Hello,

We equip film crews and structure inspectors with camera aircraft. They now ask for a 10-inch FPV quadcopter: four rotors, flown by radio on live video. We expect to sell 1,000 a year, and can pay about 650 euros each, without the battery.

With propellers on it must fit a tray of 650 x 600 mm, and weigh no more than 1.7 kg ready to fly. Crews want 18 minutes near hover, at about 200 W. The aircraft must bear 45 N of lift at each rotor, at 14,000 rpm.

Seen from above, the propellers must stay out of the middle 50 degrees of the camera's view. The pilot sets the camera by hand, from level to 35 degrees up. A landing at 0.5 m/s on hard ground must not bring anything hard onto it. It works outdoors, up to 40 °C, and off damp grass but not in rain. A broken corner must be replaceable in the field with hand tools, from few spares.

It has to take what our customers already own:
- six-cell packs of 22.2 V and 4 Ah, 40 wide, 42 high and 132 mm long, 520 g, with XT60 plugs
- 10-inch propellers with a 5 mm bore and an M5 nut
- motors with M3 holes on circles of 16 to 19 mm
- circuit boards on 30.5 mm hole squares
- 19 mm cameras with M2 side holes
- 5.8 GHz video antennas on SMA, and 900 MHz control radio

We assume you have the usual workshop for this trade: moulding, machining, sheet cutting and folding, printing, and electronics assembly, with outside suppliers for castings, springs, coatings, fasteners and electrical parts.

Please send us a proposal.

Regards,
Purchasing

## Design

**What flight time and thrust demand**

The pieces and leads add up to about 1.58 kg, which is 3.87 N a rotor. An ideal 10-inch disc needs √(3.87³ / (2 × 1.2 × 0.0507)) ≈ 21.8 W, so four need 87 W. At 37% overall efficiency, plus 15 W for electronics, hover takes about 250 W. Eighteen minutes then use 75 of the pack's 89 Wh. The brief's 200 W would need an aircraft of about 1.35 kg. At the permitted 1.7 kg it would be about 280 W and 94% of the pack, which leaves hardly any reserve.

The structural case is 45 N at each motor. An ideal disc would need about 860 W for that, and 0.6 N m at 14,000 rpm is only 880 W. I therefore treat 45 N as an upper load, not a promised thrust.

**Where the rotors and the pack go**

| Choice | Taken | Alternative | Why it loses |
|---|---|---|---|
| Rotor pattern | 332.6 wide, 267.6 long | Square, same 427 mm diagonal | Clear view falls from 62° to about 39° |
| Frame | Plates with four separate arms | One-piece cross | One broken arm scraps the frame |
| Body | Flat routed plates | Moulded shell | Large tools to pay off at 1,000 a year |
| Pack | On top | Underneath | Needs legs of over 46 mm |
| Drive | Direct | Geared | 900 rpm/V × 22.2 V is 20,000 rpm unloaded, so 14,000 needs no gear |

The rotor discs pass nearly 14 mm apart fore and aft. The swept outline is 587 x 522 mm.

**Arms that bend, and roots that pry**

Each arm is 7 mm thick and about 11 mm wide where it leaves the plates. There 45 N × 175 mm / 93 mm³ gives 85 MPa. Phenolic sheet bears about 50, so the arms are carbon-fibre laminate, about 600 MPa along the fibres. They are bought finished at 29.5 g. Full thrust lifts a motor by about 4 mm. One arm fits all four corners, since two of them lie on their backs.

The roots butt on the centre line between the 3 mm main and belly plates, with two screws through each. A 2 mm brace on each side ties the front arm to the rear one.

The main and belly plates, which hold the roots, are glass-epoxy sheet. At full thrust the belly plate sees an estimated 87 MPa. Phenolic bears about 50, while glass-epoxy breaks only at about 300 in bending. It adds 14 g. The other plates are phenolic laminate, which is cheap to rout. Both sheets insulate under the boards and leads.

**A bay as high as the camera needs**

The camera's case reaches 15.7 mm behind its pivot and 9.5 below it. With the pivot 17.4 above the main plate, it tilts 40° up before it touches. A 30 mm bay with the pivot at mid-height would allow only about 24°, so the standoffs are 35 mm. Two M2 screws with wave washers clamp the camera between 2.5 mm cheeks.

**A motor that carries thrust through its lower bearing**

At 900 rpm/V the motor gives 0.0106 N m/A: 0.4 N m at 38 A lasting, and 0.9 at 85 A while it speeds up. The propeller needs 0.6 at full throttle, so that is for bursts only.

The stator is 31 x 15 mm. Fourteen magnets turn round it with a 0.3 mm gap, in a steel ring of 1.65 mm wall. Thrust goes from the shaft into a low-head M3 screw, the lower 685 bearing, and a shoulder in the base. A silicone O-ring above the upper bearing takes up end play with about 20 N.

The propeller sits on a ground 4.98 mm seat. Its roots have 2 mm blends.

**Power, heat and radio**

Four motors at 60 A would ask for 240 A. The controller allows 120 A for 10 s, then 60 A, the lasting limit of plug and inlet. The four rotors therefore don't reach full thrust together.

Three 16 AWG leads run along each arm, under tape. Each has a 3.5 mm plug on the way, since a motor soldered to the power board couldn't be changed in the field. The XT60 has contacts of the same size and carries 120 A for 10 s here, so the plugs bear the 85 A bursts. They are numbered, sleeved against the carbon arm, and bound with tape so that they can't shake apart. The model doesn't show this tape: the one it shows lies farther in, round the leads. The middle plug sits farther in than its neighbours, to fit on the arm. 12 AWG leads are tied to standoffs and rise through the top plate to the XT60. The power board lies under a heat sink with eleven fins along the airflow, and the flight controller sits above in silicone grommets. Its sockets have 3, 4, 5 and 8 ways, so plugs can't be swapped.

The video antenna leans back 30°, so it comes upright when the nose drops in forward flight. The receiver sits at the front, away from the transmitter.

**How the pieces are made**

| Pieces | Material | Process and what it asks |
|---|---|---|
| Main and belly plates | Glass-epoxy FR4, 3 mm | Routed in one set-up with carbide cutters; dust drawn off |
| Top, chin and tail plates, braces, cheeks | Phenolic laminate, 1.5 to 2.5 mm | Routed in one set-up; inside corners suit the cutters |
| Standoffs | Aluminium 6061-T6 | Turned, tapped, anodised |
| Motor bases, bell caps | Aluminium 7075-T6 | Turned, then milled |
| Flux rings | Mild steel S235 | Turned from tube in one chucking |
| Shafts | Stainless steel 420 | Turned, hardened, ground |
| Preload washers | Brass C360 | Turned |
| Propellers, two hands | PA6-GF30 | Moulded; bore reamed; edges kept blunt |
| Antenna holder; cap halves | TPU; ASA | Moulded with draft |
| Heat sink | Aluminium 6063-T6 | Extruded, sawn, milled |
| Two circuit boards | FR4 | Etched, placed, reflowed |
| Battery, landing and thermal pads | EPDM, foam, silicone | Die-cut |

Bought: arms, wound stators, magnets, bearings, camera, radios, antenna elements, straps, plugs and fasteners.

**Building and mending it**

Press nuts go into the belly plate first, and into each brace before it is fitted. On a flat jig, the root screws stand up as pilots for the arms and main plate. Standoffs, chin and tail plates, braces and motors follow, then the boards, radios and camera. The power board comes with its leads soldered on and lacquered over, and these are plugged to the motors' leads. The plugs are then bound with tape. The top plate closes the bay. The video antenna and the pack go on top. The propellers follow once the motors' directions are checked on a bench supply, and the power plugs are joined last.

To change an arm, the pilot takes off the pack, cuts the tape, and undoes eight screws: four at the motor, two at the brace, two at the root. The new arm needs a landing pad and fresh tape. To change a motor, the pilot takes off the pack, cuts the tape round the three plugs, parts them and undoes four screws. The new plugs are bound with tape again. After either change, the screws go back with fresh thread lock.

**Check against the brief**

- **Tray 650 x 600:** met, 587 x 522 mm.
- **1.7 kg:** to be weighed. A count piece by piece, with the leads, gives about 1.58 kg. The fuse and stouter propellers asked for below come on top, and have 0.12 kg between them.
- **18 minutes, 200 W:** the 200 W are missed, since hover takes about 250 W by the sum; 200 W would need about 0.23 kg less. Either that weight must come off, or the buyer must be asked whether 250 W will do. The 18 minutes are to be tested: they take 84% of the pack.
- **45 N at each rotor:** met by estimate. The arms bear it. The glass-epoxy belly plate sees an estimated 87 MPa and breaks at about 300, which is 3.4 times as much.
- **14,000 rpm:** missed for want of margin, and to be tested. The propeller's hub sees an estimated 36 MPa and its blade roots 33, and damp PA6-GF30 endures 35 to 45. A burst would throw a blade, so hub and roots must be stouter, at some weight: work out by how much, then spin the propeller damp, behind a shield and above 14,000 rpm.
- **Clear view of 50°:** met, 62° at the worst tilt.
- **Tilt of 0 to 35°:** met, 40°. Only friction holds it.
- **Landing at 0.5 m/s:** met by estimate for a level landing; to be tested. Pads and arms together give about 65 N/mm and sink 2.7 mm, and the lowest screw heads stand 3.35 mm up. Above about 0.6 m/s the heads strike.
- **40 °C and damp grass:** to be tested. The heat sink's cooling is unproven, and the boards stand in an open bay. Both boards get a protective lacquer, over the soldered leads but clear of the sockets, because spray could stop a motor in the air.
- **Field repair, few spares:** met for arms, motors and propellers, with one arm for all corners. The plugs in the motors' leads cost about 24 g. Two crossed leads turn a motor backward, so the plugs are numbered, and a new motor's direction must be checked before the propeller goes on.
- **Customers' parts:** met for the fittings: room for the 40 x 42 x 132 mm pack with its XT60, a 4.98 mm propeller seat with M5 thread, M3 slots for circles of 16 to 19 mm, 30.5 mm board squares, cheeks 19.4 mm apart with M2 screws for the camera, an SMA jack, and a 900 MHz receiver with its dipole. The video antenna's match at 5.8 GHz is to be tested.
- **650 euros:** not costed. Pieces, bought parts and assembly have to be priced for 1,000 a year. Untooled flat plates, one arm type and die-cut pads serve it.

Two more hazards stay open. The propellers have no guards: the buyer must be asked whether crews fly close to people, in which case guards have to be designed. And there is no fuse or switch, because a blown fuse would drop the aircraft. The pilot disarms by radio and pulls the plug. The motors arm only with the throttle closed and a second switch held down. Protection against a dead short is missed: the red lead needs a fuse that carries 120 A for 10 s and opens only on such a short, which would down the aircraft anyway. Its type, and a place for it near the plug, have to be worked out.

The model that follows has neither this fuse nor the stouter propellers yet, and doesn't name the boards' lacquer. All three must be in it before release.

design.py (build123d, millimetres) builds the pieces and their assembly, and ends with product, the parts list, where each made piece names the folder of its shop programs. Its other words: bodies: what moves as one, the first standing still; joins: how the copies of a body hold; joints: a tree, each at 0 in the pose drawn; holds_by: the pair that keeps a setting, or hand, or load; stops: copies that meet at the end of a range; cables: drawn only; order: each copy with the way it comes from, and how far; show: about six seconds of the product at work; yearly: how many are made in a year; spec: the ratings, loads, sizes and flows of such a product; drives: what moves each axis; balances: it walks, flies, swims or balances; tolerances: datums, sizes and fits that matter, by piece. Part 1 of 3:

FILE: design.py
"""10-inch FPV quadcopter. Origin: on the floor, amid the four rotors. The nose points to -y, so the aircraft's own right is -x."""
import math
from functools import cache

from build123d import *


# ---------------------------------------------------------------- frame
MOTOR_X, MOTOR_Y, ARM_ANGLE = 166.3, 133.8, 34.4
ARM_T, BELLY_T, MAIN_T, TOP_T = 7, 3, 3, 2
BRACE_T, CHEEK_T, CHIN_T, TAIL_T, PAD_T = 2, 2.5, 2.5, 1.5, 4
BAY = 35
FOOT_L, FOOT_W, FOOT_H, FOOT_AT = 28, 9, 8, -34  # a foam pad under each arm, inboard of the motor; the belly's screw heads stand over 3 mm off the floor
CLAMP_SCREW = 14  # ends inside its press nut, where no landing can burr it
Z_ARM = FOOT_H
Z_ARM_TOP = Z_ARM + ARM_T
Z_DECK = Z_ARM_TOP + MAIN_T
Z_BELLY = Z_ARM - BELLY_T
Z_ROOF = Z_DECK + BAY
Z_TOP = Z_ROOF + TOP_T
M3_CLEAR, M2_CLEAR = 3.2, 2.2
PRESS_NUT_D, PRESS_NUT_H, PRESS_NUT_HOLE = 5.6, 1.5, 4.2  # broaching nut KFS2-M3
NOSE_POST, MID_POST, TAIL_POST, CLAMP = (15.7, -85.5), (12, 36), (9.5, 98), (18.6, 27)
STACK, SMALL_STACK, SMALL_STACK_HOLE, STACK_ACCESS = 30.5, 20, 4, 6.2  # the standard 30.5 and 20 mm board squares
VTX_Y = 65.2
MOTOR_PCD, MOTOR_SMALL_PCD, MOTOR_SEAT_HOLE = 19, 16, 7.25  # standard motor seat, M3 on circles of 16 to 19
BRACE_HOLES = [(-42.7, -9), (-51.5, -9)]  # along and across the arm, from the motor
CHEEK_X, TAB_PLAY, TAB_LEAD_IN, RELIEF_R = 9.7, 0.1, 0.8, 0.8
CHEEK_FEET, CHEEK_HEAD = [(-74.2, -67.3), (-93.2, -87.6)], (-86.3, -80.2)
CAMERA_Y, CAMERA_Z, CAMERA_TILT = -94, 20.4, 20
CAMERA_W, CAMERA_BACK, CAMERA_SOCKET = 19, 15.7, (9, 4, 4)  # standard 19 mm micro camera
LOCK_RING_D, LOCK_RING_RIBS = 14.4, 24
WAVE_WASHER_T = 0.5
CAMERA_RANGE = (-42, 40)  # where its case meets the top plate and the main plate
CAMERA_SLOT, CAMERA_SLOT_ANGLE, CAMERA_SLOT_STEP = 6.4, -35, (1.85, 5)
STANDOFF_D, STANDOFF_WAIST, STANDOFF_END, STANDOFF_THREAD, STANDOFF_DRILL = 6, 5, 6, 8, 10.5
PAD_EDGE = [(13, -78, 3), (13, -44, 2), (8.5, -40.5, 2), (8.5, -31.5, 2), (13, -28, 2), (13, 32, 3)]  # under both straps, clear of the screw heads

# Outlines as (x, y, corner radius); the body plates give their +x half
ARM_HEAD = [(26.5, 0, 2), (20, 5.4, 20), (11.4, 8.5, 3), (8.1, 12.2, 1.5), (3.9, 11.2, 1.5), (1.5, 8.7, 2), (-1.5, 8.7, 2), (-3.9, 11.2, 1.5), (-8.1, 12.2, 1.5), (-15.3, 5.2, 10)]
ARM_WINDOW = [(8.4, 0, 1.2), (12.7, -4, 1.2), (20, -1.1, 1.1), (20, 1.1, 1.1), (12.7, 4, 1.2)]
ARM_LUG = [(-60.5, -5.4, 3), (-54.3, -13.3, 2), (-39, -13.3, 2), (-33.7, -5.3, 3)]
ARM_ROOT = [(19.3, 40.1, 2), (15.3, 40.1, 2), (12, 41.6, 4), (8.7, 40.1, 2), (0.05, 40.1, 0), (0.05, 33.1, 0), (5.3, 33.1, 3), (18.6, 21.1, 4), (23.4, 25.5, 3), (23, 28.8, 2)]
WAIST = [(17, 9, 2), (20, 12.2, 2), (20, 18.1, 3), (24.7, 29.2, 3)]
MAIN_NOSE = [(0, -93.6, 10), (7, -92.8, 1.5), (10.6, -97, 2), (17, -92.6, 12), (20.4, -84, 5), (16.3, -78.8, 2), (18, -43.9, 3)]
MAIN_TAIL = [(18.5, 42.6, 3), (18.5, 51.9, 2), (14.1, 58.2, 3), (13.3, 73.9, 2), (18.7, 80, 2), (18.2, 85, 2), (14.9, 87.4, 2), (13.1, 104.2, 2.5), (7.5, 105.1, 2), (5, 102.8, 2), (0, 102.3, 10)]
MAIN_WINDOWS = [[(0, -82, 1.5), (5, -76, 2), (5, -68, 2), (0, -62, 1.5)], [(0, 77, 1.5), (7, 83, 1.5), (0, 96, 1.5)]]
MAIN_SLOTS, MAIN_SLOT_W = [(0, 20), (VTX_Y, 19)], 5  # centre, length
MAIN_ROUNDS = [(-26, 12), (-50.5, 8)]  # centre, diameter
MAIN_TIE_HOLE = (3.5, -58.5)
BELLY_END = [(19.3, 40.8, 2), (15.5, 40.8, 2), (12, 42.2, 4), (7.5, 39.8, 3)]
TOP_EDGE = [(0, -85.2, 8), (6.6, -87.6, 8), (9.6, -94.8, 1.2), (17.6, -92.4, 9), (20.9, -83.5, 5), (15.6, -77, 3), (15.6, -44.1, 2), (16.4, -42.6, 2), (16, -33.8, 5), (13.4, -30.3, 3),
            (13.4, 26, 3), (16, 30, 5), (17, 37.8, 10), (11.2, 83.6, 2), (16, 89, 2), (12.6, 102.6, 2), (7.6, 107.2, 1), (6.2, 96.7, 2), (0, 93.2, 2)]
TOP_WINDOWS = [[(0, -78.8, 1.5), (3.75, -74.5, 2), (3.75, -49.2, 2), (0, -45.2, 1.5)], [(0, 41.3, 1.5), (9, 47.8, 1.5), (4.3, 73, 2), (0, 76.9, 1.5)]]
TOP_HOLE_Y, TOP_HOLE_D, TOP_SLOT_X, TOP_SLOT = 85.6, 7.9, 6, (4.2, 2.1)
CHIN_EDGE = [(0, -92.8, 5), (6.8, -92, 1.5), (10.4, -95.4, 1.5), (16.6, -91.8, 10), (20, -86.5, 6), (19.6, -82.6, 4), (14.8, -77.6, 3), (0, -82, 2)]
CHIN_WINDOW = [(1.1, -90.2, 1.1), (6, -89.6, 1.1), (9.6, -83, 1.1), (1.1, -84.4, 1.1)]
TAIL_EDGE = [(0, 96.2, 4), (3.8, 94.6, 2), (5.3, 91.7, 1.2), (14.4, 94.6, 1.5), (13.1, 104.2, 2.5), (7.5, 105.1, 2), (4.2, 101.9, 2), (0, 101.2, 8)]
BRACE_X = 122
BRACE_END = [(11.6, 54, 30), (20.4, 112.2, 2.5), (0, 98.2, 4)]  # from the straight inner edge
BRACE_WINDOW = [(10.2, 76, 1.1), (12.5, 76, 1.1), (15.8, 98, 1.2), (10.2, 94, 1.2)]
CHEEK_FRONT = [(-97, MAIN_T, 1), (-104.6, 20.8, 8), (-97.8, BAY + MAIN_T + TOP_T, 1)]  # y, and height over the arms
CHEEK_BACK = [(CHEEK_HEAD[1], 32.4, 2), (-86.8, 18, 1.5), (-85.1, 14.9, 1.5), (-70.1, 12.9, 3), (CHEEK_FEET[0][1], 9.7, 2)]
CHEEK_HOOK = -95  # the cheek's brow stands ahead of the top plate's horn

# ---------------------------------------------------------------- motor 3115, heights over the arm
BELL_D, RING_BORE, RING_Z, RING_H = 37.5, 34.2, 5.5, 20  # the ring's wall carries half a magnet's flux under 1.7 T
STATOR_D, STATOR_H, STATOR_Z, STATOR_BORE, STATOR_YOKE, TEETH, TOOTH_W = 31, 15, 8, 14, 17.6, 12, 3  # a tooth carries a whole magnet's flux
COIL_R, COIL_W, COIL_END = (9.2, 13.9), (4.2, 6.4), 2.2
POLES, MAGNET_W, AIR_GAP, BOND = 14, 5.8, 0.3, 0.02
SPIGOT_D, COMB_D, COMB_Z, COMB_GAP = RING_BORE + 0.03, RING_BORE - 0.1, 21.5, MAGNET_W + 0.1  # the ring is pressed on the cap, whose fingers lead it in and space the magnets
PUTTY_T, PUTTY_ARC = 1, 15
BEARING_D, BEARING_BORE, BEARING_W, INNER_RING_D, OUTER_RING_BORE = 11, 5, 5, 6.9, 7.3  # 685
BEARING_SEAT, JOURNAL_D, LOW_BEARING_Z = BEARING_D - 0.01, BEARING_BORE - 0.01, 2  # the bearings stay in the base when the bell is drawn out
Z_TUBE = STATOR_Z + STATOR_H
HIGH_BEARING_Z = Z_TUBE - BEARING_W
BASE_D, BASE_FOOT_D, BASE_T, BASE_RIM, BASE_STEP_D, BASE_BORE = 35, 29, 4, 1.5, 15.4, 9.5
STATOR_SEAT, STATOR_PILOT, STATOR_SEAT_TOP = STATOR_BORE + 0.04, STATOR_BORE - 2 * BOND, HIGH_BEARING_Z - 1  # pressed below the upper bearing, and only bonded round it
BASE_WINDOW = [(8.4, -3.6, 1.7), (13.1, -8.3, 1.7), (16.6, 0, 12), (13.1, 8.3, 1.7), (8.4, 3.6, 1.7)]
BASE_NOTCH = 10
CAP_RIM_Z, CAP_HUB_Z, CAP_HUB_D, CAP_CONE_Z, CAP_SEAT_Z, CAP_SKIRT_BORE, CAP_EAVE_Z, CAP_BORE = 27.5, 31, 13, 30.2, 26.8, 32.2, 25.5, 5.5
CAP_RIM_W, CAP_EDGE, CAP_CEILING_D = 2.5, 0.9, 12
SPOKES = 6
CAP_WINDOW = [(7.4, -2.9, 1.6), (14.4, -7, 1.6), (16.6, 0, 12), (14.4, 7, 1.6), (7.4, 2.9, 1.6)]
GRIPS, GRIP_DEPTH = 8, 0.3
PRELOAD_WASHER_D, PRELOAD_WASHER_BORE, PRELOAD_WASHER_T, PRELOAD_STEP, ABUTMENT_D = 8, 5.1, 0.8, 0.3, 6.2  # only its step touches the bearing, on the inner ring
O_RING_CORD, O_RING_GAP = 1.5, 1.1  # two bearings at their least width open the gap by 0.24, and the ring still presses
COLLAR_Z = Z_TUBE + PRELOAD_WASHER_T + O_RING_GAP
SHAFT_TOP, SHAFT_THREAD_Z, COLLAR_D, SHAFT_PRESS, PROP_SEAT_D = 47.5, 38, 7.5, 0.03, 4.98  # seat for the standard 5 mm propeller bore
SHAFT_SCREW_HEAD, SHAFT_SCREW_L = (6, 1.3), 6
SHAFT_RELIEF_D, SHAFT_RELIEF_W, SHAFT_TAP, SHAFT_DRILL, SHAFT_TIP_HOLE = 3.9, 1.5, 7.5, 10, (2, 5)
LEAD_IN = 0.3
LEAD_D, LEAD_PITCH = 2.8, 2.85  # 16 AWG silicone wire
SLEEVE_SPAN, SLEEVE_WALL = (-32, -14), 0.4
TAPE_AT, TAPE_W, TAPE_T = -134, 15, 0.3
MOTOR_PLUG_D, MOTOR_PLUG_L, MOTOR_PLUG_Z, MOTOR_PLUG_SPAN = 5.6, 20, 2.9, (-115, -72)  # 3.5 mm plug pairs in their sleeves; the leads run straight and spread over this span. The tape that binds the plugs isn't drawn
MOTOR_PLUGS = [(-92.5, -4.4), (-114.5, 0), (-92.5, 4.4)]  # inner end along the arm, and across it

# ---------------------------------------------------------------- propeller 10 x 5 x 3
PROP_PITCH, BLADES, BLADE_STEEPEST, BLADE_CAMBER = 127, 3, 25, 0.04
BLADE_LAND = 0.6  # blunt edges, so that the mould fills
# Toward the hub the edges thicken and the twist eases, and a blend runs all round the root: at 14,000 rpm it bears 33 MPa, and the hub 36
ROOT_LAND, ROOT_ANGLE, ROOT_END, ROOT_BLEND = 2.8, 8, 31, 2
HUB_D, HUB_H, HUB_BORE, HUB_DRAFT, HUB_EDGE = 16.6, 8, 5, 1, 0.4
HUB_POCKETS, HUB_POCKET, HUB_POCKET_R, HUB_POCKET_H = 6, (3, 2), 5.3, 6  # they lie along the hoop stress, and each root's edges pull on a rib
BLADE = [(4.9, 4.4, -4.4, 2.7, 4.2), (11.9, 6.2, -6.1, 2.7, 3.7), (18.9, 7.9, -7.7, 2.7, 3.2), (30.9, 10.3, -9.3, 2.8, 2.7), (42.9, 11.4, -9.5, 2.9, 2.5), (54.9, 11.6, -9, 3, 2.3), (66.9, 11.4, -8.1, 3.1, 2.1),
         (78.9, 10.8, -7.2, 3.2, 1.9), (90.9, 9.7, -6.3, 3.3, 1.7), (102.9, 8.2, -5.5, 3.4, 1.5), (114.9, 6.1, -4.8, 3.5, 1.2), (126.9, 3.3, -4.1, 3.6, 1)]  # radius, leading and trailing edge, height, thickness
BLADE_TIP_R = 5.5
PROP_NUT_FLANGE_D = 11.8  # standard M5 flange nut
ROTORS = {"front right": (-1, -1, 88), "front left": (1, -1, 43), "rear left": (1, 1, 22), "rear right": (-1, 1, 103)}  # side, end, and where a blade stands

# ---------------------------------------------------------------- boards and radios
BOARD_T, BOARD_HOLE, NUT_H = 1.6, 4, 2.4
GROMMET_D, GROMMET_SHORT, GROMMET_LONG, GROMMET_SQUEEZE = 6, 2, 3.6, 0.4
GROMMET_H = GROMMET_SHORT + BOARD_T + GROMMET_LONG
Z_GROMMET = Z_DECK + NUT_H
Z_ESC = Z_GROMMET + GROMMET_SHORT
SPACER_D, SPACER_H, STACK_SCREW = 8, 5, 30  # the spacers part the two boards' grommets, and hold the heat sink down
Z_SPACER = Z_GROMMET + GROMMET_H
Z_FC_GROMMET = Z_SPACER + SPACER_H
Z_FC = Z_FC_GROMMET + GROMMET_LONG
Z_VTX = Z_GROMMET + GROMMET_LONG
ESC_W, FC_W, BOARD_R = 42, 39, 3
THERMAL_PAD_T, THERMAL_PAD_W, COIL_AT, COIL_WINDOW = 2, 38, (-1.95, -11.75), 5  # the power board's parts sink into the pad, all but its converter's coil
SINK_W, SINK_BASE, SINK_HOLE, SINK_CORNER, SINK_CORNER_R = 39, GROMMET_LONG - THERMAL_PAD_T, GROMMET_D + 0.3, (9.5, 10.5), 2.5  # its base lies flush with the grommets' tops
FINS, FIN_T, FIN_H, FIN_R = 11, 1, SPACER_H - 1, 0.4
PHASE_YS, PHASE_TAB_W, PHASE_TAB_X, PHASE_PAD_X = (3, 9, 15.4), 3.6, 23.5, 21.6
BATTERY_TAB_W, BATTERY_TAB_Y, BATTERY_PAD, BATTERY_HOLE = 16, 26, (5.2, 23), 2.8
CAN_D, CAN_L, CAN_Y, CAN_PITCH, CAN_BED = 16, 16, 26.8, 7.5, 0.3
CAN_LEG_PITCH, CAN_LEG_D, CAN_LEG_Y, CAN_HOLE = 5, 0.8, 24.6, 1
FC_SOCKET_YS = (5.5, -5.5)  # video transmitter and receiver, on the +x edge
FC_CAMERA_SOCKET_X = 8
VTX_W = 36
RX_SIZE, RX_Y, FOAM_T = (12, 20, 3.5), -52, 1  # it lies across the open front bay, away from the video transmitter and in a finger's reach
LASTING_AMPS, CHANNEL_AMPS = 60, 65  # of plug and inlet; of one motor at full throttle

# ---------------------------------------------------------------- antennas
MAST_FOOT, MAST_LEAN, MAST_L, STEM_D = (114, Z_DECK + 20), 30, 172, 3.6
SMA_D, SMA_PITCH, SMA_AF, SMA_STUB = 6.35, 0.706, 8, 8.5  # SMA, 1/4-36
FLANGE_L, FLANGE_W, FLANGE_T, FLANGE_PITCH = 16, 5.7, 2, 12.2  # standard two-hole SMA flange
RADOME_H, RADOME_D, RADOME_SEAM, RADOME_TOP_D, RADOME_WALL, RADOME_LIP = 31, 29, 15, 25, 1.8, 1.5
RADOME_KNEE, RADOME_FOOT_D, RADOME_NECK, RADOME_PLAY = (27.6, 7.5), 15.4, (7.4, 3), 0.1
DISC_D, CHOKE_D, DISC_T, COPPER_T, DISC_Z, DISC_GAP, CHOKE_GAP = 22, 12, 1, 0.035, 22, 5, 12  # the top disc's height in the cap, and the air between the discs
FEED_PATCH_D, SHIELD_PATCH_D, CHOKE_PATCH_D, TRACK_R, TRACK_W, TRACK_ARC, TRACKS = 10.4, 15.4, 11, 10, 1, 71, 3
CORE_D, CORE_L, SOLDER_PLAY, JIG_HOLE_D, JIG_HOLE_R = 0.9, 1.5, 0.1, 1, 8.7  # the bared core of the RG402 stem
DIPOLE_AT, DIPOLE_SPAN, DIPOLE_HUB = (109, Z_DECK + 3.6), 138, (5, 28)
HOLDER_SLEEVE_D, HOLDER_W, HOLDER_WALL, HOLDER_END, HOLDER_DRAFT, HOLDER_MOUTH = 10.4, 17.6, 2.4, 123, 1, 4.2
HOLDER_BORE, HOLDER_WAIST, HOLDER_H = STANDOFF_D - 0.2, STANDOFF_D - 0.55, BAY + 0.4  # a push fit on the standoffs' ends, nipped between the plates
HOLDER_SHELF_Y, SHELF_T, SHELF_HOLE, SHELF_CHANNEL = 104.5, 3, 6.4, FLANGE_W + 0.1
SADDLE_D, SADDLE_END, SADDLE_BEAD, SADDLE_TIE_X = 8.2, 13.6, (9.6, 1), 11

# ---------------------------------------------------------------- battery
PACK_W, PACK_H, PACK_L, PACK_FRONT, PACK_R, PACK_WINDOW = 40, 42, 132, -86, 4, (31, 33, 11)
Z_PACK = Z_TOP + PAD_T
STRAP_W, STRAP_T, STRAP_YS = 20, 1.4, (-57.5, 12.8)
PATCH_X, PATCH_W, STITCH_ROWS, STITCH_PITCH, STITCH_W = -2, 10, 4, 2.2, 0.5
PLUG_AT, PLUG_LEAN, PLUG_HALF, PLUG_SECTION, PLUG_POLES = (-18.4, 60, Z_PACK + 58.5), 13, 21, (16.4, 8.2), 7.2  # XT60
BALANCE_AT = (23.5, 60, Z_PACK + 20)
POWER_LEAD_D, PACK_LEAD_D = 4.4, 5.4  # 12 and 10 AWG silicone wire
TIE_Z, TIE_W, TIE_T = Z_DECK + 23, 2.5, 1

UP = (Align.CENTER, Align.CENTER, Align.MIN)
DOWN = (Align.CENTER, Align.CENTER, Align.MAX)
COS, SIN = math.cos(math.radians(ARM_ANGLE)), math.sin(math.radians(ARM_ANGLE))


def on_arm(along, across):
    """x, y of a point on the arm in the +x +y quarter."""
    return MOTOR_X + along * COS - across * SIN, MOTOR_Y + along * SIN + across * COS


def to_arm(x, y):
    return (x - MOTOR_X) * COS + (y - MOTOR_Y) * SIN, (y - MOTOR_Y) * COS - (x - MOTOR_X) * SIN


def pair(x, y):
    return [(x, y), (-x, y)]


def four(x, y):
    return pair(x, -y) + pair(x, y)


def square(side, y=0):
    return [(a, b + y) for a, b in four(side / 2, side / 2)]


def both_sides(half):
    return half + [(-x, y, r) for x, y, r in reversed(half) if x]


def other_end(corners):
    return [(x, -y, r) for x, y, r in reversed(corners) if y]


def outline(corners):
    """A polygon with a radius at each corner."""
    points, bends = [Vector(x, y) for x, y, _ in corners], []
    for k, (corner, (_, _, radius)) in enumerate(zip(points, corners)):
        back, ahead = (points[k - 1] - corner).normalized(), (points[(k + 1) % len(points)] - corner).normalized()
        half = math.radians(back.get_angle(ahead)) / 2
        reach, sag = radius / math.tan(half), radius / math.sin(half) - radius
        bends.append((corner + back * reach, corner + (back + ahead).normalized() * sag, corner + ahead * reach))
    edges = []
    for k, bend in enumerate(bends):
        edges.append(Edge.make_line(bends[k - 1][2], bend[0]))
        if corners[k][2]:
            edges.append(Edge.make_three_point_arc(*bend))
    face = Face(Wire(edges))
    return face if face.normal_at().Z > 0 else -face


def tab_slots(spans):
    """Slots for the cheeks' tabs on both sides, with a cutter's relief in each corner."""
    with BuildSketch() as slots:
        for front, back in spans:
            length, width = back - front + 2 * TAB_PLAY, CHEEK_T + 2 * TAB_PLAY
            with Locations(*pair(CHEEK_X + CHEEK_T / 2, (front + back) / 2)):
                Rectangle(width, length)
                with GridLocations(0, length - 2 * RELIEF_R, 1, 2):
                    SlotCenterToCenter(width, 2 * RELIEF_R)
    return slots.sketch


def turned(profile):
    """The section of a round piece from (diameter, z) corners."""
    with BuildSketch(Plane.XZ) as section:
        Polygon(*[(d / 2, z) for d, z in profile], align=None)
    return section.sketch


def hexagon(across_flats, z):
    with BuildSketch(Plane.XY.offset(z)) as flats:
        RegularPolygon(across_flats / 2, 6, major_radius=False)
    return flats.sketch


POSTS = pair(*NOSE_POST) + four(*MID_POST) + pair(*TAIL_POST)
BRACE_BOLTS = [on_arm(*hole) for hole in BRACE_HOLES]


# ================================================================ frame
def make_arm():
    with BuildPart() as arm:
        root = [(*to_arm(x, y), r) for x, y, r in ARM_ROOT]
        extrude(outline(ARM_HEAD + root + ARM_LUG + other_end(ARM_HEAD)), ARM_T)
        extrude(outline(ARM_WINDOW), ARM_T, mode=Mode.SUBTRACT)
        with BuildSketch():
            Circle(MOTOR_SEAT_HOLE / 2)
            with PolarLocations((MOTOR_PCD + MOTOR_SMALL_PCD) / 4, 4, 45):
                SlotCenterToCenter((MOTOR_PCD - MOTOR_SMALL_PCD) / 2, M3_CLEAR)
            with Locations(*BRACE_HOLES, to_arm(*MID_POST), to_arm(*CLAMP)):
                Circle(M3_CLEAR / 2)
        extrude(amount=ARM_T, mode=Mode.SUBTRACT)
    return arm.part


def make_main_plate():
    with BuildPart() as plate:
        extrude(outline(both_sides(MAIN_NOSE + other_end(WAIST) + WAIST + MAIN_TAIL)), MAIN_T)
        for window in MAIN_WINDOWS:
            extrude(outline(both_sides(window)), MAIN_T, mode=Mode.SUBTRACT)
        extrude(tab_slots(CHEEK_FEET), MAIN_T, mode=Mode.SUBTRACT)
        with BuildSketch():
            with Locations(*POSTS, *four(*CLAMP), *square(STACK), *square(STACK, VTX_Y)):
                Circle(M3_CLEAR / 2)
            with Locations(*square(SMALL_STACK)):
                Circle(SMALL_STACK_HOLE / 2)
            with Locations(*square(SMALL_STACK, VTX_Y), *pair(*MAIN_TIE_HOLE)):
                Circle(M2_CLEAR / 2)
            for y, length in MAIN_SLOTS:
                with Locations((0, y)):
                    SlotOverall(length, MAIN_SLOT_W, rotation=90)
            for y, diameter in MAIN_ROUNDS:
                with Locations((0, y)):
                    Circle(diameter / 2)
        extrude(amount=MAIN_T, mode=Mode.SUBTRACT)
    return plate.part


def make_belly_plate():
    with BuildPart() as plate:
        extrude(outline(both_sides(other_end(WAIST + BELLY_END) + WAIST + BELLY_END)), BELLY_T)
        with BuildSketch():
            for places, diameter in ((four(*MID_POST), M3_CLEAR), (four(*CLAMP), PRESS_NUT_HOLE), (square(STACK), STACK_ACCESS), (square(SMALL_STACK), SMALL_STACK_HOLE)):
                with Locations(*places):
                    Circle(diameter / 2)
        extrude(amount=BELLY_T, mode=Mode.SUBTRACT)
    return plate.part


def make_top_plate():
    with BuildPart() as plate:
        extrude(outline(both_sides(TOP_EDGE)), TOP_T)
        for window in TOP_WINDOWS:
            extrude(outline(both_sides(window)), TOP_T, mode=Mode.SUBTRACT)
        extrude(tab_slots([CHEEK_HEAD]), TOP_T, mode=Mode.SUBTRACT)
        with BuildSketch():
            with Locations(*POSTS):
                Circle(M3_CLEAR / 2)
            with Locations((0, TOP_HOLE_Y)):
                Circle(TOP_HOLE_D / 2)
            with Locations(*pair(TOP_SLOT_X, TOP_HOLE_Y)):
                SlotOverall(*TOP_SLOT, rotation=90)
        extrude(amount=TOP_T, mode=Mode.SUBTRACT)
    return plate.part


def make_chin_plate():
    with BuildPart() as plate:
        extrude(outline(both_sides(CHIN_EDGE)), CHIN_T)
        window = outline(CHIN_WINDOW)
        for side in (window, window.mirror(Plane.YZ)):
            extrude(side, CHIN_T, dir=(0, 0, 1), mode=Mode.SUBTRACT)
        with Locations(*pair(*NOSE_POST)):
            Hole(M3_CLEAR / 2)
    return plate.part


def make_tail_plate():
    with BuildPart() as plate:
        extrude(outline(both_sides(TAIL_EDGE)), TAIL_T)
        with Locations(*pair(*TAIL_POST)):
            Hole(M3_CLEAR / 2)
    return plate.part


def make_side_brace():
    with BuildPart() as brace:
        extrude(outline(other_end(BRACE_END) + BRACE_END), BRACE_T)
        for window in (BRACE_WINDOW, other_end(BRACE_WINDOW)):
            extrude(outline(window), BRACE_T, mode=Mode.SUBTRACT)
        with Locations(*[(x - BRACE_X, end * y) for x, y in BRACE_BOLTS for end in (1, -1)]):
            Hole(PRESS_NUT_HOLE / 2)
    return brace.part


def make_camera_cheek():
    """Lies flat: its x is the aircraft's y, its y the height over the arms."""
    (rear_a, rear_b), (front_a, front_b) = CHEEK_FEET
    roof, top = MAIN_T + BAY, MAIN_T + BAY + TOP_T
    feet = [(rear_b, 0, TAB_LEAD_IN), (rear_a, 0, TAB_LEAD_IN), (rear_a, MAIN_T, 0), (front_b, MAIN_T, 0), (front_b, 0, TAB_LEAD_IN), (front_a, 0, TAB_LEAD_IN), (front_a, MAIN_T, 0)]
    head = [(CHEEK_HOOK, top, TAB_LEAD_IN), (CHEEK_HOOK, roof, 0), (CHEEK_HEAD[0], roof, 0), (CHEEK_HEAD[0], top, TAB_LEAD_IN), (CHEEK_HEAD[1], top, TAB_LEAD_IN)]
    with BuildPart() as cheek:
        extrude(outline(feet + CHEEK_FRONT + head + CHEEK_BACK), CHEEK_T)
        with BuildSketch():
            with Locations((rear_a - RELIEF_R, MAIN_T), (front_b + RELIEF_R, MAIN_T), (front_a - RELIEF_R, MAIN_T), (CHEEK_HOOK + RELIEF_R, roof), (CHEEK_HEAD[0] - RELIEF_R, roof)):
                Circle(RELIEF_R)
            with Locations(*[(CAMERA_Y + k * CAMERA_SLOT_STEP[0], CAMERA_Z + k * CAMERA_SLOT_STEP[1]) for k in (-1, 0, 1)]):
                SlotOverall(CAMERA_SLOT, M2_CLEAR, rotation=CAMERA_SLOT_ANGLE)
        extrude(amount=CHEEK_T, mode=Mode.SUBTRACT)
    return cheek.part


def make_standoff():
    step = (STANDOFF_D - STANDOFF_WAIST) / 2
    end = [(STANDOFF_D - 2 * LEAD_IN, 0), (STANDOFF_D, LEAD_IN), (STANDOFF_D, STANDOFF_END), (STANDOFF_WAIST, STANDOFF_END + 2 * step)]
    hole = [(0, STANDOFF_DRILL + 0.75), (2.5, STANDOFF_DRILL), (2.5, STANDOFF_THREAD), (3, STANDOFF_THREAD), (3, 0)]
    with BuildPart() as standoff:
        revolve(turned(hole + end + [(d, BAY - z) for d, z in reversed(hole + end)]), Axis.Z)
    return standoff.part


def make_battery_pad():
    with BuildPart() as pad:
        extrude(outline(both_sides(PAD_EDGE)), PAD_T)
    return pad.part


def make_landing_pad():
    with BuildPart() as pad:
        with BuildSketch():
            SlotOverall(FOOT_L, FOOT_W)
        extrude(amount=FOOT_H)
    return pad.part


# ================================================================ motor
def make_motor_base():
    low_seat = LOW_BEARING_Z + BEARING_W
    outside = [(BASE_FOOT_D, 0), (BASE_D, BASE_T - BASE_RIM), (BASE_D, BASE_T), (BASE_STEP_D, BASE_T), (BASE_STEP_D, STATOR_Z), (STATOR_SEAT, STATOR_Z),
               (STATOR_SEAT, STATOR_SEAT_TOP), (STATOR_PILOT, STATOR_SEAT_TOP + LEAD_IN), (STATOR_PILOT, Z_TUBE - LEAD_IN), (STATOR_PILOT - 2 * LEAD_IN, Z_TUBE)]
    inside = [(BEARING_SEAT + 2 * LEAD_IN, Z_TUBE), (BEARING_SEAT, Z_TUBE - LEAD_IN), (BEARING_SEAT, HIGH_BEARING_Z), (BASE_BORE, HIGH_BEARING_Z), (BASE_BORE, low_seat), (BEARING_SEAT, low_seat),
              (BEARING_SEAT, LEAD_IN), (BEARING_SEAT + 2 * LEAD_IN, 0)]
    with BuildPart() as base:
        revolve(turned(outside + inside), Axis.Z)
        window = outline(BASE_WINDOW)
        for k in range(4):
            extrude(window.rotate(Axis.Z, 90 * k), BASE_T, mode=Mode.SUBTRACT)
        with Locations((-BASE_D / 2, 0)):  # way out for the leads
            Box(7, BASE_NOTCH, BASE_T, align=UP, mode=Mode.SUBTRACT)
        with PolarLocations(MOTOR_PCD / 2, 4, 45):
            Cylinder(1.5, BASE_T, align=UP, mode=Mode.SUBTRACT)
    return base.part


def make_bell_cap():
    ring_top = RING_Z + RING_H
    under = [(CAP_BORE, CAP_SEAT_Z + LEAD_IN), (CAP_BORE + 2 * LEAD_IN, CAP_SEAT_Z), (CAP_CEILING_D, CAP_SEAT_Z), (CAP_SKIRT_BORE, CAP_EAVE_Z), (CAP_SKIRT_BORE, COMB_Z),
             (COMB_D - 2 * LEAD_IN, COMB_Z), (COMB_D, COMB_Z + LEAD_IN), (COMB_D, Z_TUBE), (SPIGOT_D, Z_TUBE + LEAD_IN), (SPIGOT_D, ring_top), (BELL_D, ring_top)]
    over = [(BELL_D, CAP_RIM_Z - CAP_EDGE), (BELL_D - 2 * CAP_EDGE, CAP_RIM_Z), (BELL_D - 2 * CAP_RIM_W, CAP_RIM_Z), (CAP_HUB_D, CAP_CONE_Z), (CAP_HUB_D, CAP_HUB_Z), (CAP_BORE, CAP_HUB_Z)]
    with BuildPart() as cap:
        revolve(turned(under + over), Axis.Z)
        with Locations((0, 0, COMB_Z)), PolarLocations(CAP_SKIRT_BORE / 2, POLES):  # a gap in the skirt for each magnet
            Box(4, COMB_GAP, Z_TUBE - COMB_Z, align=UP, mode=Mode.SUBTRACT)
        window = Pos(0, 0, Z_TUBE) * outline(CAP_WINDOW)
        for k in range(SPOKES):
            extrude(window.rotate(Axis.Z, 360 / SPOKES * k), CAP_HUB_Z - Z_TUBE, mode=Mode.SUBTRACT)
        for k in range(GRIPS // 2):  # vee grooves that bite the propeller's hub
            with Locations(Location((0, 0, CAP_HUB_Z), (0, 0, 360 / GRIPS * k))):
                Box(CAP_HUB_D + 1, GRIP_DEPTH * math.sqrt(2), GRIP_DEPTH * math.sqrt(2), rotation=(45, 0, 0), mode=Mode.SUBTRACT)
    return cap.part


def make_flux_ring():
    top = RING_Z + RING_H
    with BuildPart() as ring:
        revolve(turned([(RING_BORE, RING_Z), (BELL_D - 2 * LEAD_IN, RING_Z), (BELL_D, RING_Z + LEAD_IN), (BELL_D, top), (RING_BORE + 2 * LEAD_IN, top), (RING_BORE, top - LEAD_IN)]), Axis.Z)
    return ring.part


def make_motor_shaft():
    seat, (tip_d, tip_depth) = CAP_BORE + SHAFT_PRESS, SHAFT_TIP_HOLE
    tapped = [(0, SHAFT_DRILL + 0.75), (2.5, SHAFT_DRILL), (2.5, SHAFT_TAP), (3, SHAFT_TAP), (3, 0)]
    journal = [(JOURNAL_D - 2 * LEAD_IN, LOW_BEARING_Z), (JOURNAL_D, LOW_BEARING_Z + LEAD_IN), (JOURNAL_D, COLLAR_Z), (COLLAR_D, COLLAR_Z), (COLLAR_D, CAP_SEAT_Z)]
    nose = [(seat, CAP_SEAT_Z), (seat, CAP_HUB_Z - 0.7), (PROP_SEAT_D, CAP_HUB_Z - 0.2), (PROP_SEAT_D, SHAFT_THREAD_Z - SHAFT_RELIEF_W), (SHAFT_RELIEF_D, SHAFT_THREAD_Z - SHAFT_RELIEF_W), (SHAFT_RELIEF_D, SHAFT_THREAD_Z),
            (5, SHAFT_THREAD_Z), (5, SHAFT_TOP - 0.6), (3.8, SHAFT_TOP), (tip_d, SHAFT_TOP), (tip_d, SHAFT_TOP - tip_depth), (0, SHAFT_TOP - tip_depth - 0.3 * tip_d)]
    with BuildPart() as shaft:
        revolve(turned([(d, LOW_BEARING_Z + z) for d, z in tapped] + journal + nose), Axis.Z)
    return shaft.part


def make_preload_washer():
    with BuildPart() as washer:
        revolve(turned([(PRELOAD_WASHER_BORE, 0), (ABUTMENT_D, 0), (ABUTMENT_D, PRELOAD_STEP), (PRELOAD_WASHER_D, PRELOAD_STEP),
                        (PRELOAD_WASHER_D, PRELOAD_WASHER_T), (PRELOAD_WASHER_BORE, PRELOAD_WASHER_T)]), Axis.Z)
    return washer.part


def make_magnet():
    with BuildPart() as magnet:
        with BuildSketch(Plane.XY.offset(STATOR_Z)):
            Circle(RING_BORE / 2 - BOND)
            Circle(STATOR_D / 2 + AIR_GAP, mode=Mode.SUBTRACT)
            Rectangle(RING_BORE, MAGNET_W, align=(Align.MIN, Align.CENTER), mode=Mode.INTERSECT)
        extrude(amount=STATOR_H)
    return magnet.part


def make_balancing_putty():
    """A dab in the ring's lip, under the magnets. The balancing machine gives its place and size for each bell."""
    low, inner = RING_Z + LEAD_IN, RING_BORE - 2 * PUTTY_T
    with BuildPart() as putty:
        revolve(turned([(inner, low), (RING_BORE, low), (RING_BORE, STATOR_Z - LEAD_IN), (inner, STATOR_Z - LEAD_IN)]), Axis.Z, PUTTY_ARC)
    return putty.part


@cache
def make_stator_core():
    with BuildPart() as core:
        with BuildSketch(Plane.XY.offset(STATOR_Z)):
            Circle(STATOR_D / 2)
            Circle(STATOR_D / 2 - 1.1, mode=Mode.SUBTRACT)
            with PolarLocations(STATOR_D / 2, TEETH, 180 / TEETH):
                Rectangle(4, 1.8, mode=Mode.SUBTRACT)
            with PolarLocations(STATOR_D / 2 - 4.5, TEETH):
                Rectangle(8, TOOTH_W)
            Circle(STATOR_YOKE / 2)
            Circle(STATOR_BORE / 2, mode=Mode.SUBTRACT)
        extrude(amount=STATOR_H)
    return core.part


def make_stator_winding():
    """Twelve coils of six turns of enamelled wire, in delta, each drawn as one lump at its largest size"""
    middle, low = STATOR_Z + STATOR_H / 2, STATOR_Z - COIL_END
    with BuildPart() as coil:
        for radius, width, end in zip(COIL_R, COIL_W, (COIL_END - 0.8, COIL_END)):
            with BuildSketch(Plane.YZ.offset(radius)):
                with Locations((0, middle)):
                    RectangleRounded(width, STATOR_H + 2 * end, end - 0.1)
        loft()
        with Locations((0, 0, middle)):
            Box(STATOR_D, TOOTH_W, STATOR_H, mode=Mode.SUBTRACT)
    with BuildPart() as winding:
        with PolarLocations(0, TEETH):
            add(coil.part)
        revolve(turned([(22, low - 0.4), (25, low - 0.4), (25, low + 1), (22, low + 1)]), Axis.Z)  # links between the coils
        with Locations((SLEEVE_SPAN[1], 0, SLEEVE_WALL)):  # splices of the three leads
            Box(3, 3 * LEAD_PITCH, low, align=(Align.MIN, Align.CENTER, Align.MIN))
    return winding.part


def make_lead_sleeve():
    with BuildPart() as sleeve:
        with BuildSketch(Plane.YZ.offset(SLEEVE_SPAN[0])):
            with Locations((0, SLEEVE_WALL + LEAD_PITCH / 2)):
                SlotCenterToCenter(2 * LEAD_PITCH, LEAD_PITCH + 2 * SLEEVE_WALL)
                SlotCenterToCenter(2 * LEAD_PITCH, LEAD_PITCH, mode=Mode.SUBTRACT)
        extrude(amount=SLEEVE_SPAN[1] - SLEEVE_SPAN[0])
    return sleeve.part


def make_tape_wrap():
    """Two turns of cloth tape round an arm and its three leads."""
    def edge(a, b, along):
        return a[1] + (b[1] - a[1]) * (along - a[0]) / (b[0] - a[0])

    def section(along, grow):
        left, right = edge(to_arm(*ARM_ROOT[-1][:2]), ARM_LUG[0], along) - grow, edge(to_arm(*ARM_ROOT[0][:2]), ARM_HEAD[-1], along) + grow
        crown, leads = ARM_T + LEAD_PITCH + 0.1 + grow, 1.4 * LEAD_PITCH + grow / 2
        return Plane.YZ.offset(along) * Face(Wire.make_polygon([(left, -grow), (right, -grow), (right, ARM_T + grow), (leads, crown), (-leads, crown), (left, ARM_T + grow)]))

    ends = (TAPE_AT - TAPE_W / 2, TAPE_AT + TAPE_W / 2)
    with BuildPart() as tape:
        loft([section(along, TAPE_T) for along in ends])
        loft([section(along, 0) for along in ends], mode=Mode.SUBTRACT)
    return tape.part


# ================================================================ propeller
def toward_root(radius, on_blade, at_root):
    """A size that fades from its value at the root into the blade's."""
    return on_blade + (at_root - on_blade) * (max(ROOT_END - radius, 0) / (ROOT_END - BLADE[0][0])) ** 2


def blade_line(row, share, hand):
    """The point of a blade's camber line at that share of the chord, from the leading edge. hand: 1 turns anticlockwise from above."""
    radius, leading, trailing, height, _ = row
    slope = min(PROP_PITCH / (2 * math.pi * radius), math.tan(math.radians(toward_root(radius, BLADE_STEEPEST, ROOT_ANGLE))))
    y = leading + (trailing - leading) * share
    return Vector(radius, hand * y, height + slope * y + 4 * BLADE_CAMBER * (leading - trailing) * share * (1 - share))


def blade_section(row, hand):
    shares = [0, 0.04, 0.12, 0.3, 0.5, 0.75, 1]
    fullness = [0, 0.45, 0.78, 1, 0.88, 0.5, 0]
    land = toward_root(row[0], BLADE_LAND, ROOT_LAND)
    half = [Vector(0, 0, (land + (row[4] - land) * f) / 2) for f in fullness]
    back = [blade_line(row, s, hand) + h for s, h in zip(shares, half)]
    face = [blade_line(row, s, hand) - h for s, h in zip(shares, half)]
    spacing = [s ** 0.7 for s in shares]
    return Face(Wire([Edge.make_spline(back, parameters=spacing), Edge.make_line(back[-1], face[-1]), Edge.make_spline(face, parameters=spacing), Edge.make_line(face[0], back[0])]))


@cache
def propeller(hand):
    lean, spare = math.tan(math.radians(HUB_DRAFT)), 2 * ROOT_BLEND
    with BuildPart() as blade:
        loft([blade_section(row, hand) for row in BLADE])
        with BuildSketch():  # the tip's leading corner is swept back
            with Locations((BLADE[-1][0] - BLADE_TIP_R + 0.1, -hand * 0.4)):
                Rectangle(2 * BLADE_TIP_R, 2 * BLADE_TIP_R, align=(Align.MIN, Align.MIN if hand > 0 else Align.MAX))
                Circle(BLADE_TIP_R, mode=Mode.SUBTRACT)
        extrude(amount=2 * HUB_H, mode=Mode.SUBTRACT)
    with BuildPart() as prop:
        with Locations(Location((0, 0, -spare), (0, 0, 180))):  # the blends run out over the hub's underside, which is cut afterwards
            Cone(HUB_D / 2 + lean * spare, HUB_D / 2 - lean * HUB_H, HUB_H + spare, align=UP)
        with PolarLocations(0, BLADES):
            add(blade.part)
        wall = prop.faces().filter_by(GeomType.CONE)[0]
        fillet(wall.edges().filter_by(GeomType.BSPLINE), ROOT_BLEND)
        fillet(prop.faces().filter_by(Plane.XY).sort_by(Axis.Z)[-1].edges(), HUB_EDGE)
        Cylinder(HUB_D / 2 + ROOT_BLEND, spare, align=DOWN, mode=Mode.SUBTRACT)
        with BuildSketch(), PolarLocations(HUB_POCKET_R, HUB_POCKETS):
            SlotOverall(*HUB_POCKET, rotation=90)
        extrude(amount=HUB_POCKET_H, taper=HUB_DRAFT, mode=Mode.SUBTRACT)
        Cylinder(HUB_BORE / 2, HUB_H, align=UP, mode=Mode.SUBTRACT)  # seat on the standard 5 mm motor shaft
    return prop.part


def make_propeller_ccw():
    return propeller(1)


def make_propeller_cw():
    return propeller(-1)


# ================================================================ boards
def make_power_board():
    edge, tab = ESC_W / 2, PHASE_TAB_W / 2
    tabs = [corner for y in PHASE_YS for corner in ((edge, y - tab, 0.6), (PHASE_TAB_X, y - tab, 0.6), (PHASE_TAB_X, y + tab, 0.6), (edge, y + tab, 0.6))] + [(edge, edge, BOARD_R)]
    battery = [(BATTERY_TAB_W / 2, edge, 1), (BATTERY_TAB_W / 2, BATTERY_TAB_Y, 1)]
    with BuildPart() as board:
        extrude(outline(both_sides(other_end(tabs) + tabs + battery)), BOARD_T)
        with Locations(*square(STACK)):
            Hole(BOARD_HOLE / 2)
        with Locations(*pair(*BATTERY_PAD)):
            Hole(BATTERY_HOLE / 2)
        with Locations(*pair(CAN_LEG_PITCH / 2, CAN_LEG_Y)):
            Hole(CAN_HOLE / 2)
    return board.part


def sink_section():
    """Corners (x, z, radius) of the heat sink's extruded section."""
    pitch, top, corners = (SINK_W - FIN_T) / (FINS - 1), SINK_BASE + FIN_H, []
    for k in range(FINS):
        right = SINK_W / 2 - k * pitch
        corners += [(right, SINK_BASE if k else 0, FIN_R), (right, top, FIN_R), (right - FIN_T, top, FIN_R), (right - FIN_T, SINK_BASE if k < FINS - 1 else 0, FIN_R)]
    return corners


def make_heat_sink():
    """Its fins run fore and aft, with the air of flight. The power board's grommets locate it."""
    with BuildPart() as sink:
        extrude(Plane.XZ * outline(sink_section()), SINK_W / 2, both=True)
        with BuildSketch(Plane.XY.offset(SINK_BASE)):  # seats for the spacers
            with Locations(*four(SINK_CORNER[0] + STACK / 2, SINK_CORNER[1] + STACK / 2)):
                RectangleRounded(STACK, STACK, SINK_CORNER_R)
        extrude(amount=FIN_H, mode=Mode.SUBTRACT)
        with Locations(*square(STACK)):
            Hole(SINK_HOLE / 2)
    return sink.part


def thermal_pad_edge():
    """A cross that lies between the four grommets."""
    end, arm = THERMAL_PAD_W / 2, (STACK - SINK_HOLE) / 2
    quarter = [(end, arm, 1), (arm, arm, 1), (arm, end, 1)]
    return both_sides(other_end(quarter) + quarter)


def make_thermal_pad():
    with BuildPart() as pad:
        extrude(outline(thermal_pad_edge()), THERMAL_PAD_T)
        with Locations(COIL_AT):
            Hole(COIL_WINDOW / 2)
    return pad.part


def make_flight_controller():
    with BuildPart() as board:
        with BuildSketch():
            RectangleRounded(FC_W, FC_W, BOARD_R)
        extrude(amount=BOARD_T)
        with Locations(*square(STACK)):
            Hole(BOARD_HOLE / 2)
    return board.part


def make_capacitor():
    """Lies on foam tape behind the power board, in that board's coordinates, with its legs bent down through the battery pads."""
    height = Z_DECK - Z_ESC + FOAM_T - CAN_BED + CAN_D / 2
    with BuildPart() as can:
        with Locations(Location((0, CAN_Y, height), (-90, 0, 0))):
            Cylinder(CAN_D / 2, CAN_L, align=UP)
        fillet(can.edges().filter_by(GeomType.CIRCLE), 0.6)
        for side in (1, -1):
            root, foot = side * CAN_PITCH / 2, side * CAN_LEG_PITCH / 2
            with BuildLine():
                FilletPolyline((root, CAN_Y + 1, height), (root, CAN_Y - 0.6, height), (foot, CAN_LEG_Y, height), (foot, CAN_LEG_Y, -0.8), radius=0.8)
            with BuildSketch(Plane((root, CAN_Y + 1, height), z_dir=(0, 1, 0))):
                Circle(CAN_LEG_D / 2)
            sweep()
    return can.part


def make_grommet():
    groove = (GROMMET_SHORT, GROMMET_SHORT + BOARD_T)
    with BuildPart() as grommet:
        revolve(turned([(3, 0), (GROMMET_D, 0), (GROMMET_D, groove[0]), (BOARD_HOLE, groove[0]), (BOARD_HOLE, groove[1]), (GROMMET_D, groove[1]), (GROMMET_D, GROMMET_H), (3, GROMMET_H)]), Axis.Z)
    return grommet.part

def make_video_transmitter():
    with BuildPart() as unit:
        with BuildSketch():
            RectangleRounded(VTX_W, VTX_W, 2.5)
        extrude(amount=BOARD_T)
        with Locations((0, 0, BOARD_T)):
            Box(22, 30, 8, align=UP)
        with Locations((0, 0, BOARD_T + 3)), GridLocations(2.7, 0, 8, 1):  # fins
            Box(1.5, 30, 5, align=UP, mode=Mode.SUBTRACT)
        with Locations((VTX_W / 2 - 2.5, 6, BOARD_T)):  # socket
            Box(5, 10, 4, align=UP)
        with Locations((0, VTX_W / 2 - 1, BOARD_T)):  # MMCX jack
            Box(3.6, 6, 3.6, align=UP)
        with Locations(*square(STACK)):
            Hole(BOARD_HOLE / 2)
    return unit.part


def make_receiver():
    with BuildPart() as unit:
        Box(*RX_SIZE, align=UP)
        fillet(unit.edges().filter_by(Axis.Y), 1)
    return unit.part


def make_foam_tape():
    with BuildPart() as tape:
        Box(*RX_SIZE[:2], FOAM_T, align=UP)
    return tape.part


def make_camera():
    """19 mm micro camera. It looks along -y and tilts about x."""
    with BuildPart() as camera:
        with Locations((0, (CAMERA_BACK - 3) / 2, 0)):
            Box(CAMERA_W, CAMERA_BACK + 3, CAMERA_W)
        fillet(camera.edges().filter_by(Axis.Y), 2)
        with BuildSketch(Plane.XZ.offset(3)):
            RectangleRounded(CAMERA_W, CAMERA_W, 2)
        with BuildSketch(Plane.XZ.offset(6)):
            RectangleRounded(14, 14, 5)
        loft()
        with Locations(Location((0, 0, 0), (0, 90, 0))):  # the screws draw the cheeks 0.2 in onto the case
            Cylinder(2.6, 2 * CHEEK_X)
        for start, diameter, length in ((6, LOCK_RING_D, 1.6), (7.6, 12, 1.4), (9, 14, 3.5)):  # lock ring, M12 barrel, lens head
            with BuildSketch(Plane.XZ.offset(start)):
                Circle(diameter / 2)
            extrude(amount=length)
        with BuildSketch(Plane.XZ.offset(6.2)), PolarLocations(LOCK_RING_D / 2, LOCK_RING_RIBS):  # the lock ring's grip
            Circle(0.4)
        extrude(amount=1.4, mode=Mode.SUBTRACT)
        chamfer(camera.faces().sort_by(Axis.Y)[0].edges(), 0.9)
        with BuildSketch(Plane.XZ.offset(12.5)):
            Circle(4.5)
        extrude(amount=-1, mode=Mode.SUBTRACT)
        with Locations(*[Location((side * CHEEK_X, 0, 0), (0, side * 90, 0)) for side in (1, -1)]):
            Cylinder(1, 4.5, align=DOWN, mode=Mode.SUBTRACT)
        add(make_camera_socket(), mode=Mode.SUBTRACT)
    return camera.part


def make_camera_lens():
    with BuildPart() as lens:
        with BuildSketch():
            with BuildLine():
                Polyline((0, -12.7), (0, -11.5), (4.5, -11.5), (4.5, -11.9))
                RadiusArc((4.5, -11.9), (0, -12.7), 13)
            make_face()
        revolve(axis=Axis.Y)
    return lens.part


def make_camera_socket():
    with BuildPart() as socket:
        with Locations((0, CAMERA_BACK, CAMERA_W / 2)):
            Box(*CAMERA_SOCKET, align=(Align.CENTER, Align.MAX, Align.MAX))
    return socket.part


# ================================================================ antennas
MAST = Plane((0, *MAST_FOOT), x_dir=(1, 0, 0), z_dir=(0, math.sin(math.radians(MAST_LEAN)), math.cos(math.radians(MAST_LEAN))))
SHELF = Plane((0, MAST_FOOT[0], MAST_FOOT[1] - Z_DECK), x_dir=MAST.x_dir, z_dir=MAST.z_dir)
FLANGE_HOLES = [(0, way * FLANGE_PITCH / 2) for way in (-1, 1)]
RADOME_Z = MAST_L - RADOME_H
ELEMENT_Z = RADOME_Z + DISC_Z
SHIELD_DISC_Z = ELEMENT_Z - DISC_GAP - DISC_T
CHOKE_Z = SHIELD_DISC_Z - CHOKE_GAP - DISC_T


def holder_room(width, shelf):
    """The hollow under a shelf of that thickness, open to the front, the back and below."""
    with BuildPart() as room:
        with BuildSketch(Plane.XY):
            with Locations((0, HOLDER_END - 10)):
                Rectangle(width, 50)
        extrude(amount=BAY, taper=HOLDER_DRAFT)
        with BuildSketch(SHELF.offset(-shelf)):
            with Locations((0, 20 + (HOLDER_SHELF_Y - MAST_FOOT[0]) / MAST.y_dir.Y + shelf * math.tan(math.radians(MAST_LEAN)))):
                Rectangle(HOLDER_W, 40)
        extrude(amount=BAY, dir=(0, 0, 1), mode=Mode.SUBTRACT)
    return room.part


@cache
def make_antenna_holder():
    """Stands on the main plate: z = 0 is its foot."""
    lean = math.tan(math.radians(HOLDER_DRAFT))
    dipole_z = DIPOLE_AT[1] - Z_DECK
    with BuildPart() as holder:
        with BuildSketch():
            with Locations((0, (TAIL_POST[1] + HOLDER_END) / 2)):
                Rectangle(HOLDER_W, HOLDER_END - TAIL_POST[1])
        extrude(amount=BAY, taper=HOLDER_DRAFT)
        split(bisect_by=SHELF, keep=Keep.BOTTOM)
        for diameter, start, length in ((SADDLE_D, 0, SADDLE_END), (SADDLE_BEAD[0], SADDLE_END - SADDLE_BEAD[1], SADDLE_BEAD[1])):  # a saddle on each side, to which the dipole is tied
            for side in (1, -1):
                with BuildSketch(Plane.YZ.offset(side * start)):
                    with Locations((DIPOLE_AT[0], dipole_z)):
                        Circle(diameter / 2)
                        Rectangle(diameter, diameter, align=(Align.CENTER, Align.MAX), mode=Mode.SUBTRACT)
                extrude(amount=side * length)
        add(holder_room(HOLDER_W - 2 * HOLDER_WALL, SHELF_T + FLANGE_T), mode=Mode.SUBTRACT)
        with BuildSketch(SHELF.offset(-SHELF_T)):  # the channel that keys the jack's flange
            Rectangle(SHELF_CHANNEL, 2 * FLANGE_L)
        extrude(amount=2 * FLANGE_T, dir=(0, 0, -1), mode=Mode.SUBTRACT)
        with BuildSketch(SHELF):
            Circle(SHELF_HOLE / 2)
            with Locations(*FLANGE_HOLES):
                Circle(M2_CLEAR / 2)
        extrude(amount=-SHELF_T - FLANGE_T, mode=Mode.SUBTRACT)
        with Locations(*pair(*TAIL_POST)):
            Cone(HOLDER_SLEEVE_D / 2, HOLDER_SLEEVE_D / 2 - lean * HOLDER_H / 2, HOLDER_H, align=UP)
            Cone(HOLDER_BORE / 2, HOLDER_WAIST / 2, HOLDER_H / 2, align=UP, mode=Mode.SUBTRACT)
            with Locations((0, 0, HOLDER_H / 2)):
                Cone(HOLDER_WAIST / 2, HOLDER_BORE / 2, HOLDER_H / 2, align=UP, mode=Mode.SUBTRACT)
        with BuildSketch(Plane.YZ):  # the dipole snaps in from below
            with Locations((DIPOLE_AT[0], dipole_z)):
                Circle(DIPOLE_HUB[0] / 2)
            with Locations((DIPOLE_AT[0], 0)):
                Polygon((-DIPOLE_HUB[0] / 2 - 0.3, 0), (DIPOLE_HUB[0] / 2 + 0.3, 0), (HOLDER_MOUTH / 2, dipole_z - 1.4), (HOLDER_MOUTH / 2, dipole_z), (-HOLDER_MOUTH / 2, dipole_z), (-HOLDER_MOUTH / 2, dipole_z - 1.4), align=None)
        extrude(amount=HOLDER_W, both=True, mode=Mode.SUBTRACT)
    return holder.part


def radome_inside(z):
    """Inner radius of the cap's upper half."""
    return RADOME_D / 2 - RADOME_WALL - (RADOME_D - RADOME_TOP_D) / 2 * ((z - RADOME_SEAM) / (RADOME_H - RADOME_SEAM)) ** 1.6


def make_antenna_cap_top():
    rim, step, shoulder = RADOME_D / 2, RADOME_D / 2 - RADOME_WALL / 2, RADOME_H - 1
    lip, ceiling, middle = RADOME_SEAM + RADOME_LIP + 0.2, RADOME_H - RADOME_WALL, (RADOME_SEAM + RADOME_H) / 2
    with BuildPart() as cap:
        with BuildSketch(Plane.XZ):
            with BuildLine():
                ThreePointArc((rim, RADOME_SEAM), (rim - 0.6, middle), (RADOME_TOP_D / 2, shoulder))
                ThreePointArc((RADOME_TOP_D / 2, shoulder), (RADOME_TOP_D / 2 - 0.4, shoulder + 0.7), (RADOME_TOP_D / 2 - 1.2, RADOME_H))
                Polyline((RADOME_TOP_D / 2 - 1.2, RADOME_H), (0, RADOME_H), (0, ceiling), (radome_inside(ceiling), ceiling))
                ThreePointArc((radome_inside(ceiling), ceiling), (radome_inside(middle), middle), (radome_inside(lip), lip))
                Polyline((radome_inside(lip), lip), (step - 0.05, lip), (step, RADOME_SEAM), (rim, RADOME_SEAM))
            make_face()
            fillet(vertices().sort_by_distance((radome_inside(ceiling), ceiling))[0], RADOME_WALL / 2)
        revolve(axis=Axis.Z)
    return cap.part


def make_antenna_cap_base():
    rim, step, inner = RADOME_D / 2, RADOME_D / 2 - RADOME_WALL / 2 - RADOME_PLAY, RADOME_D / 2 - RADOME_WALL
    knee, foot, neck, bore = (RADOME_KNEE[0] / 2, RADOME_KNEE[1]), RADOME_FOOT_D / 2, RADOME_NECK[0] / 2, STEM_D / 2 + RADOME_PLAY
    waist, lip = ((knee[0] + foot) / 2 - 0.7, knee[1] / 2 + 0.4), RADOME_SEAM + RADOME_LIP
    with BuildPart() as cap:
        with BuildSketch(Plane.XZ):
            with BuildLine():
                Polyline((bore, RADOME_WALL), (bore, -RADOME_NECK[1]), (neck - 0.1, -RADOME_NECK[1]), (neck, 0), (foot, 0))
                ThreePointArc((foot, 0), waist, knee)
                Polyline(knee, (rim, RADOME_SEAM), (step, RADOME_SEAM), (step - 0.05, lip), (inner, lip), (knee[0] - RADOME_WALL, knee[1] + 1))
                ThreePointArc((knee[0] - RADOME_WALL, knee[1] + 1), (waist[0] - 1.4, waist[1] + 1.2), (foot - 1.3, RADOME_WALL))
                Line((foot - 1.3, RADOME_WALL), (bore, RADOME_WALL))
            make_face()
            fillet([vertices().sort_by_distance(corner)[0] for corner in ((neck, 0), (foot - 1.3, RADOME_WALL), (knee[0] - RADOME_WALL, knee[1] + 1))], RADOME_WALL / 2)
        revolve(axis=Axis.Z)
    return cap.part


def make_antenna_stem():
    """Semi-rigid coaxial cable with an SMA plug and a shrink sleeve."""
    with BuildPart() as stem:
        extrude(hexagon(SMA_AF, 3), 8)
        revolve(turned([(0, 11), (5.2, 11), (5.2, 18), (STEM_D, 20), (STEM_D, ELEMENT_Z), (0, ELEMENT_Z)]), Axis.Z)
        with Locations((0, 0, ELEMENT_Z)):
            Cylinder(CORE_D / 2, CORE_L, align=UP)
        Cylinder(SMA_D / 2, SMA_STUB, align=UP, mode=Mode.SUBTRACT)
    return stem.part


def antenna_disc(diameter, bore, patch, tracks):
    """A disc of laminate with a round patch of copper on top. Each track runs out along a spoke, and on anticlockwise round the rim."""
    with BuildPart() as disc:
        Cylinder(diameter / 2, DISC_T, align=UP)
        with BuildSketch(Plane.XY.offset(DISC_T)):
            Circle(patch / 2)
            for k in range(tracks):
                SlotArc(Edge.make_circle(TRACK_R, start_angle=0, end_angle=TRACK_ARC), TRACK_W, rotation=360 / tracks * k)
                Rectangle(TRACK_R, TRACK_W, rotation=360 / tracks * k, align=(Align.MIN, Align.CENTER))
        extrude(amount=COPPER_T)
        Hole((bore + SOLDER_PLAY) / 2)
        if tracks:
            with PolarLocations(JIG_HOLE_R, tracks, 180 / tracks):  # the soldering jig's pins set the spokes of both discs in line
                Hole(JIG_HOLE_D / 2)
    return disc.part


def make_antenna_element():
    """Rests on the stem's end, and is soldered to its core."""
    return antenna_disc(DISC_D, CORE_D, FEED_PATCH_D, TRACKS)
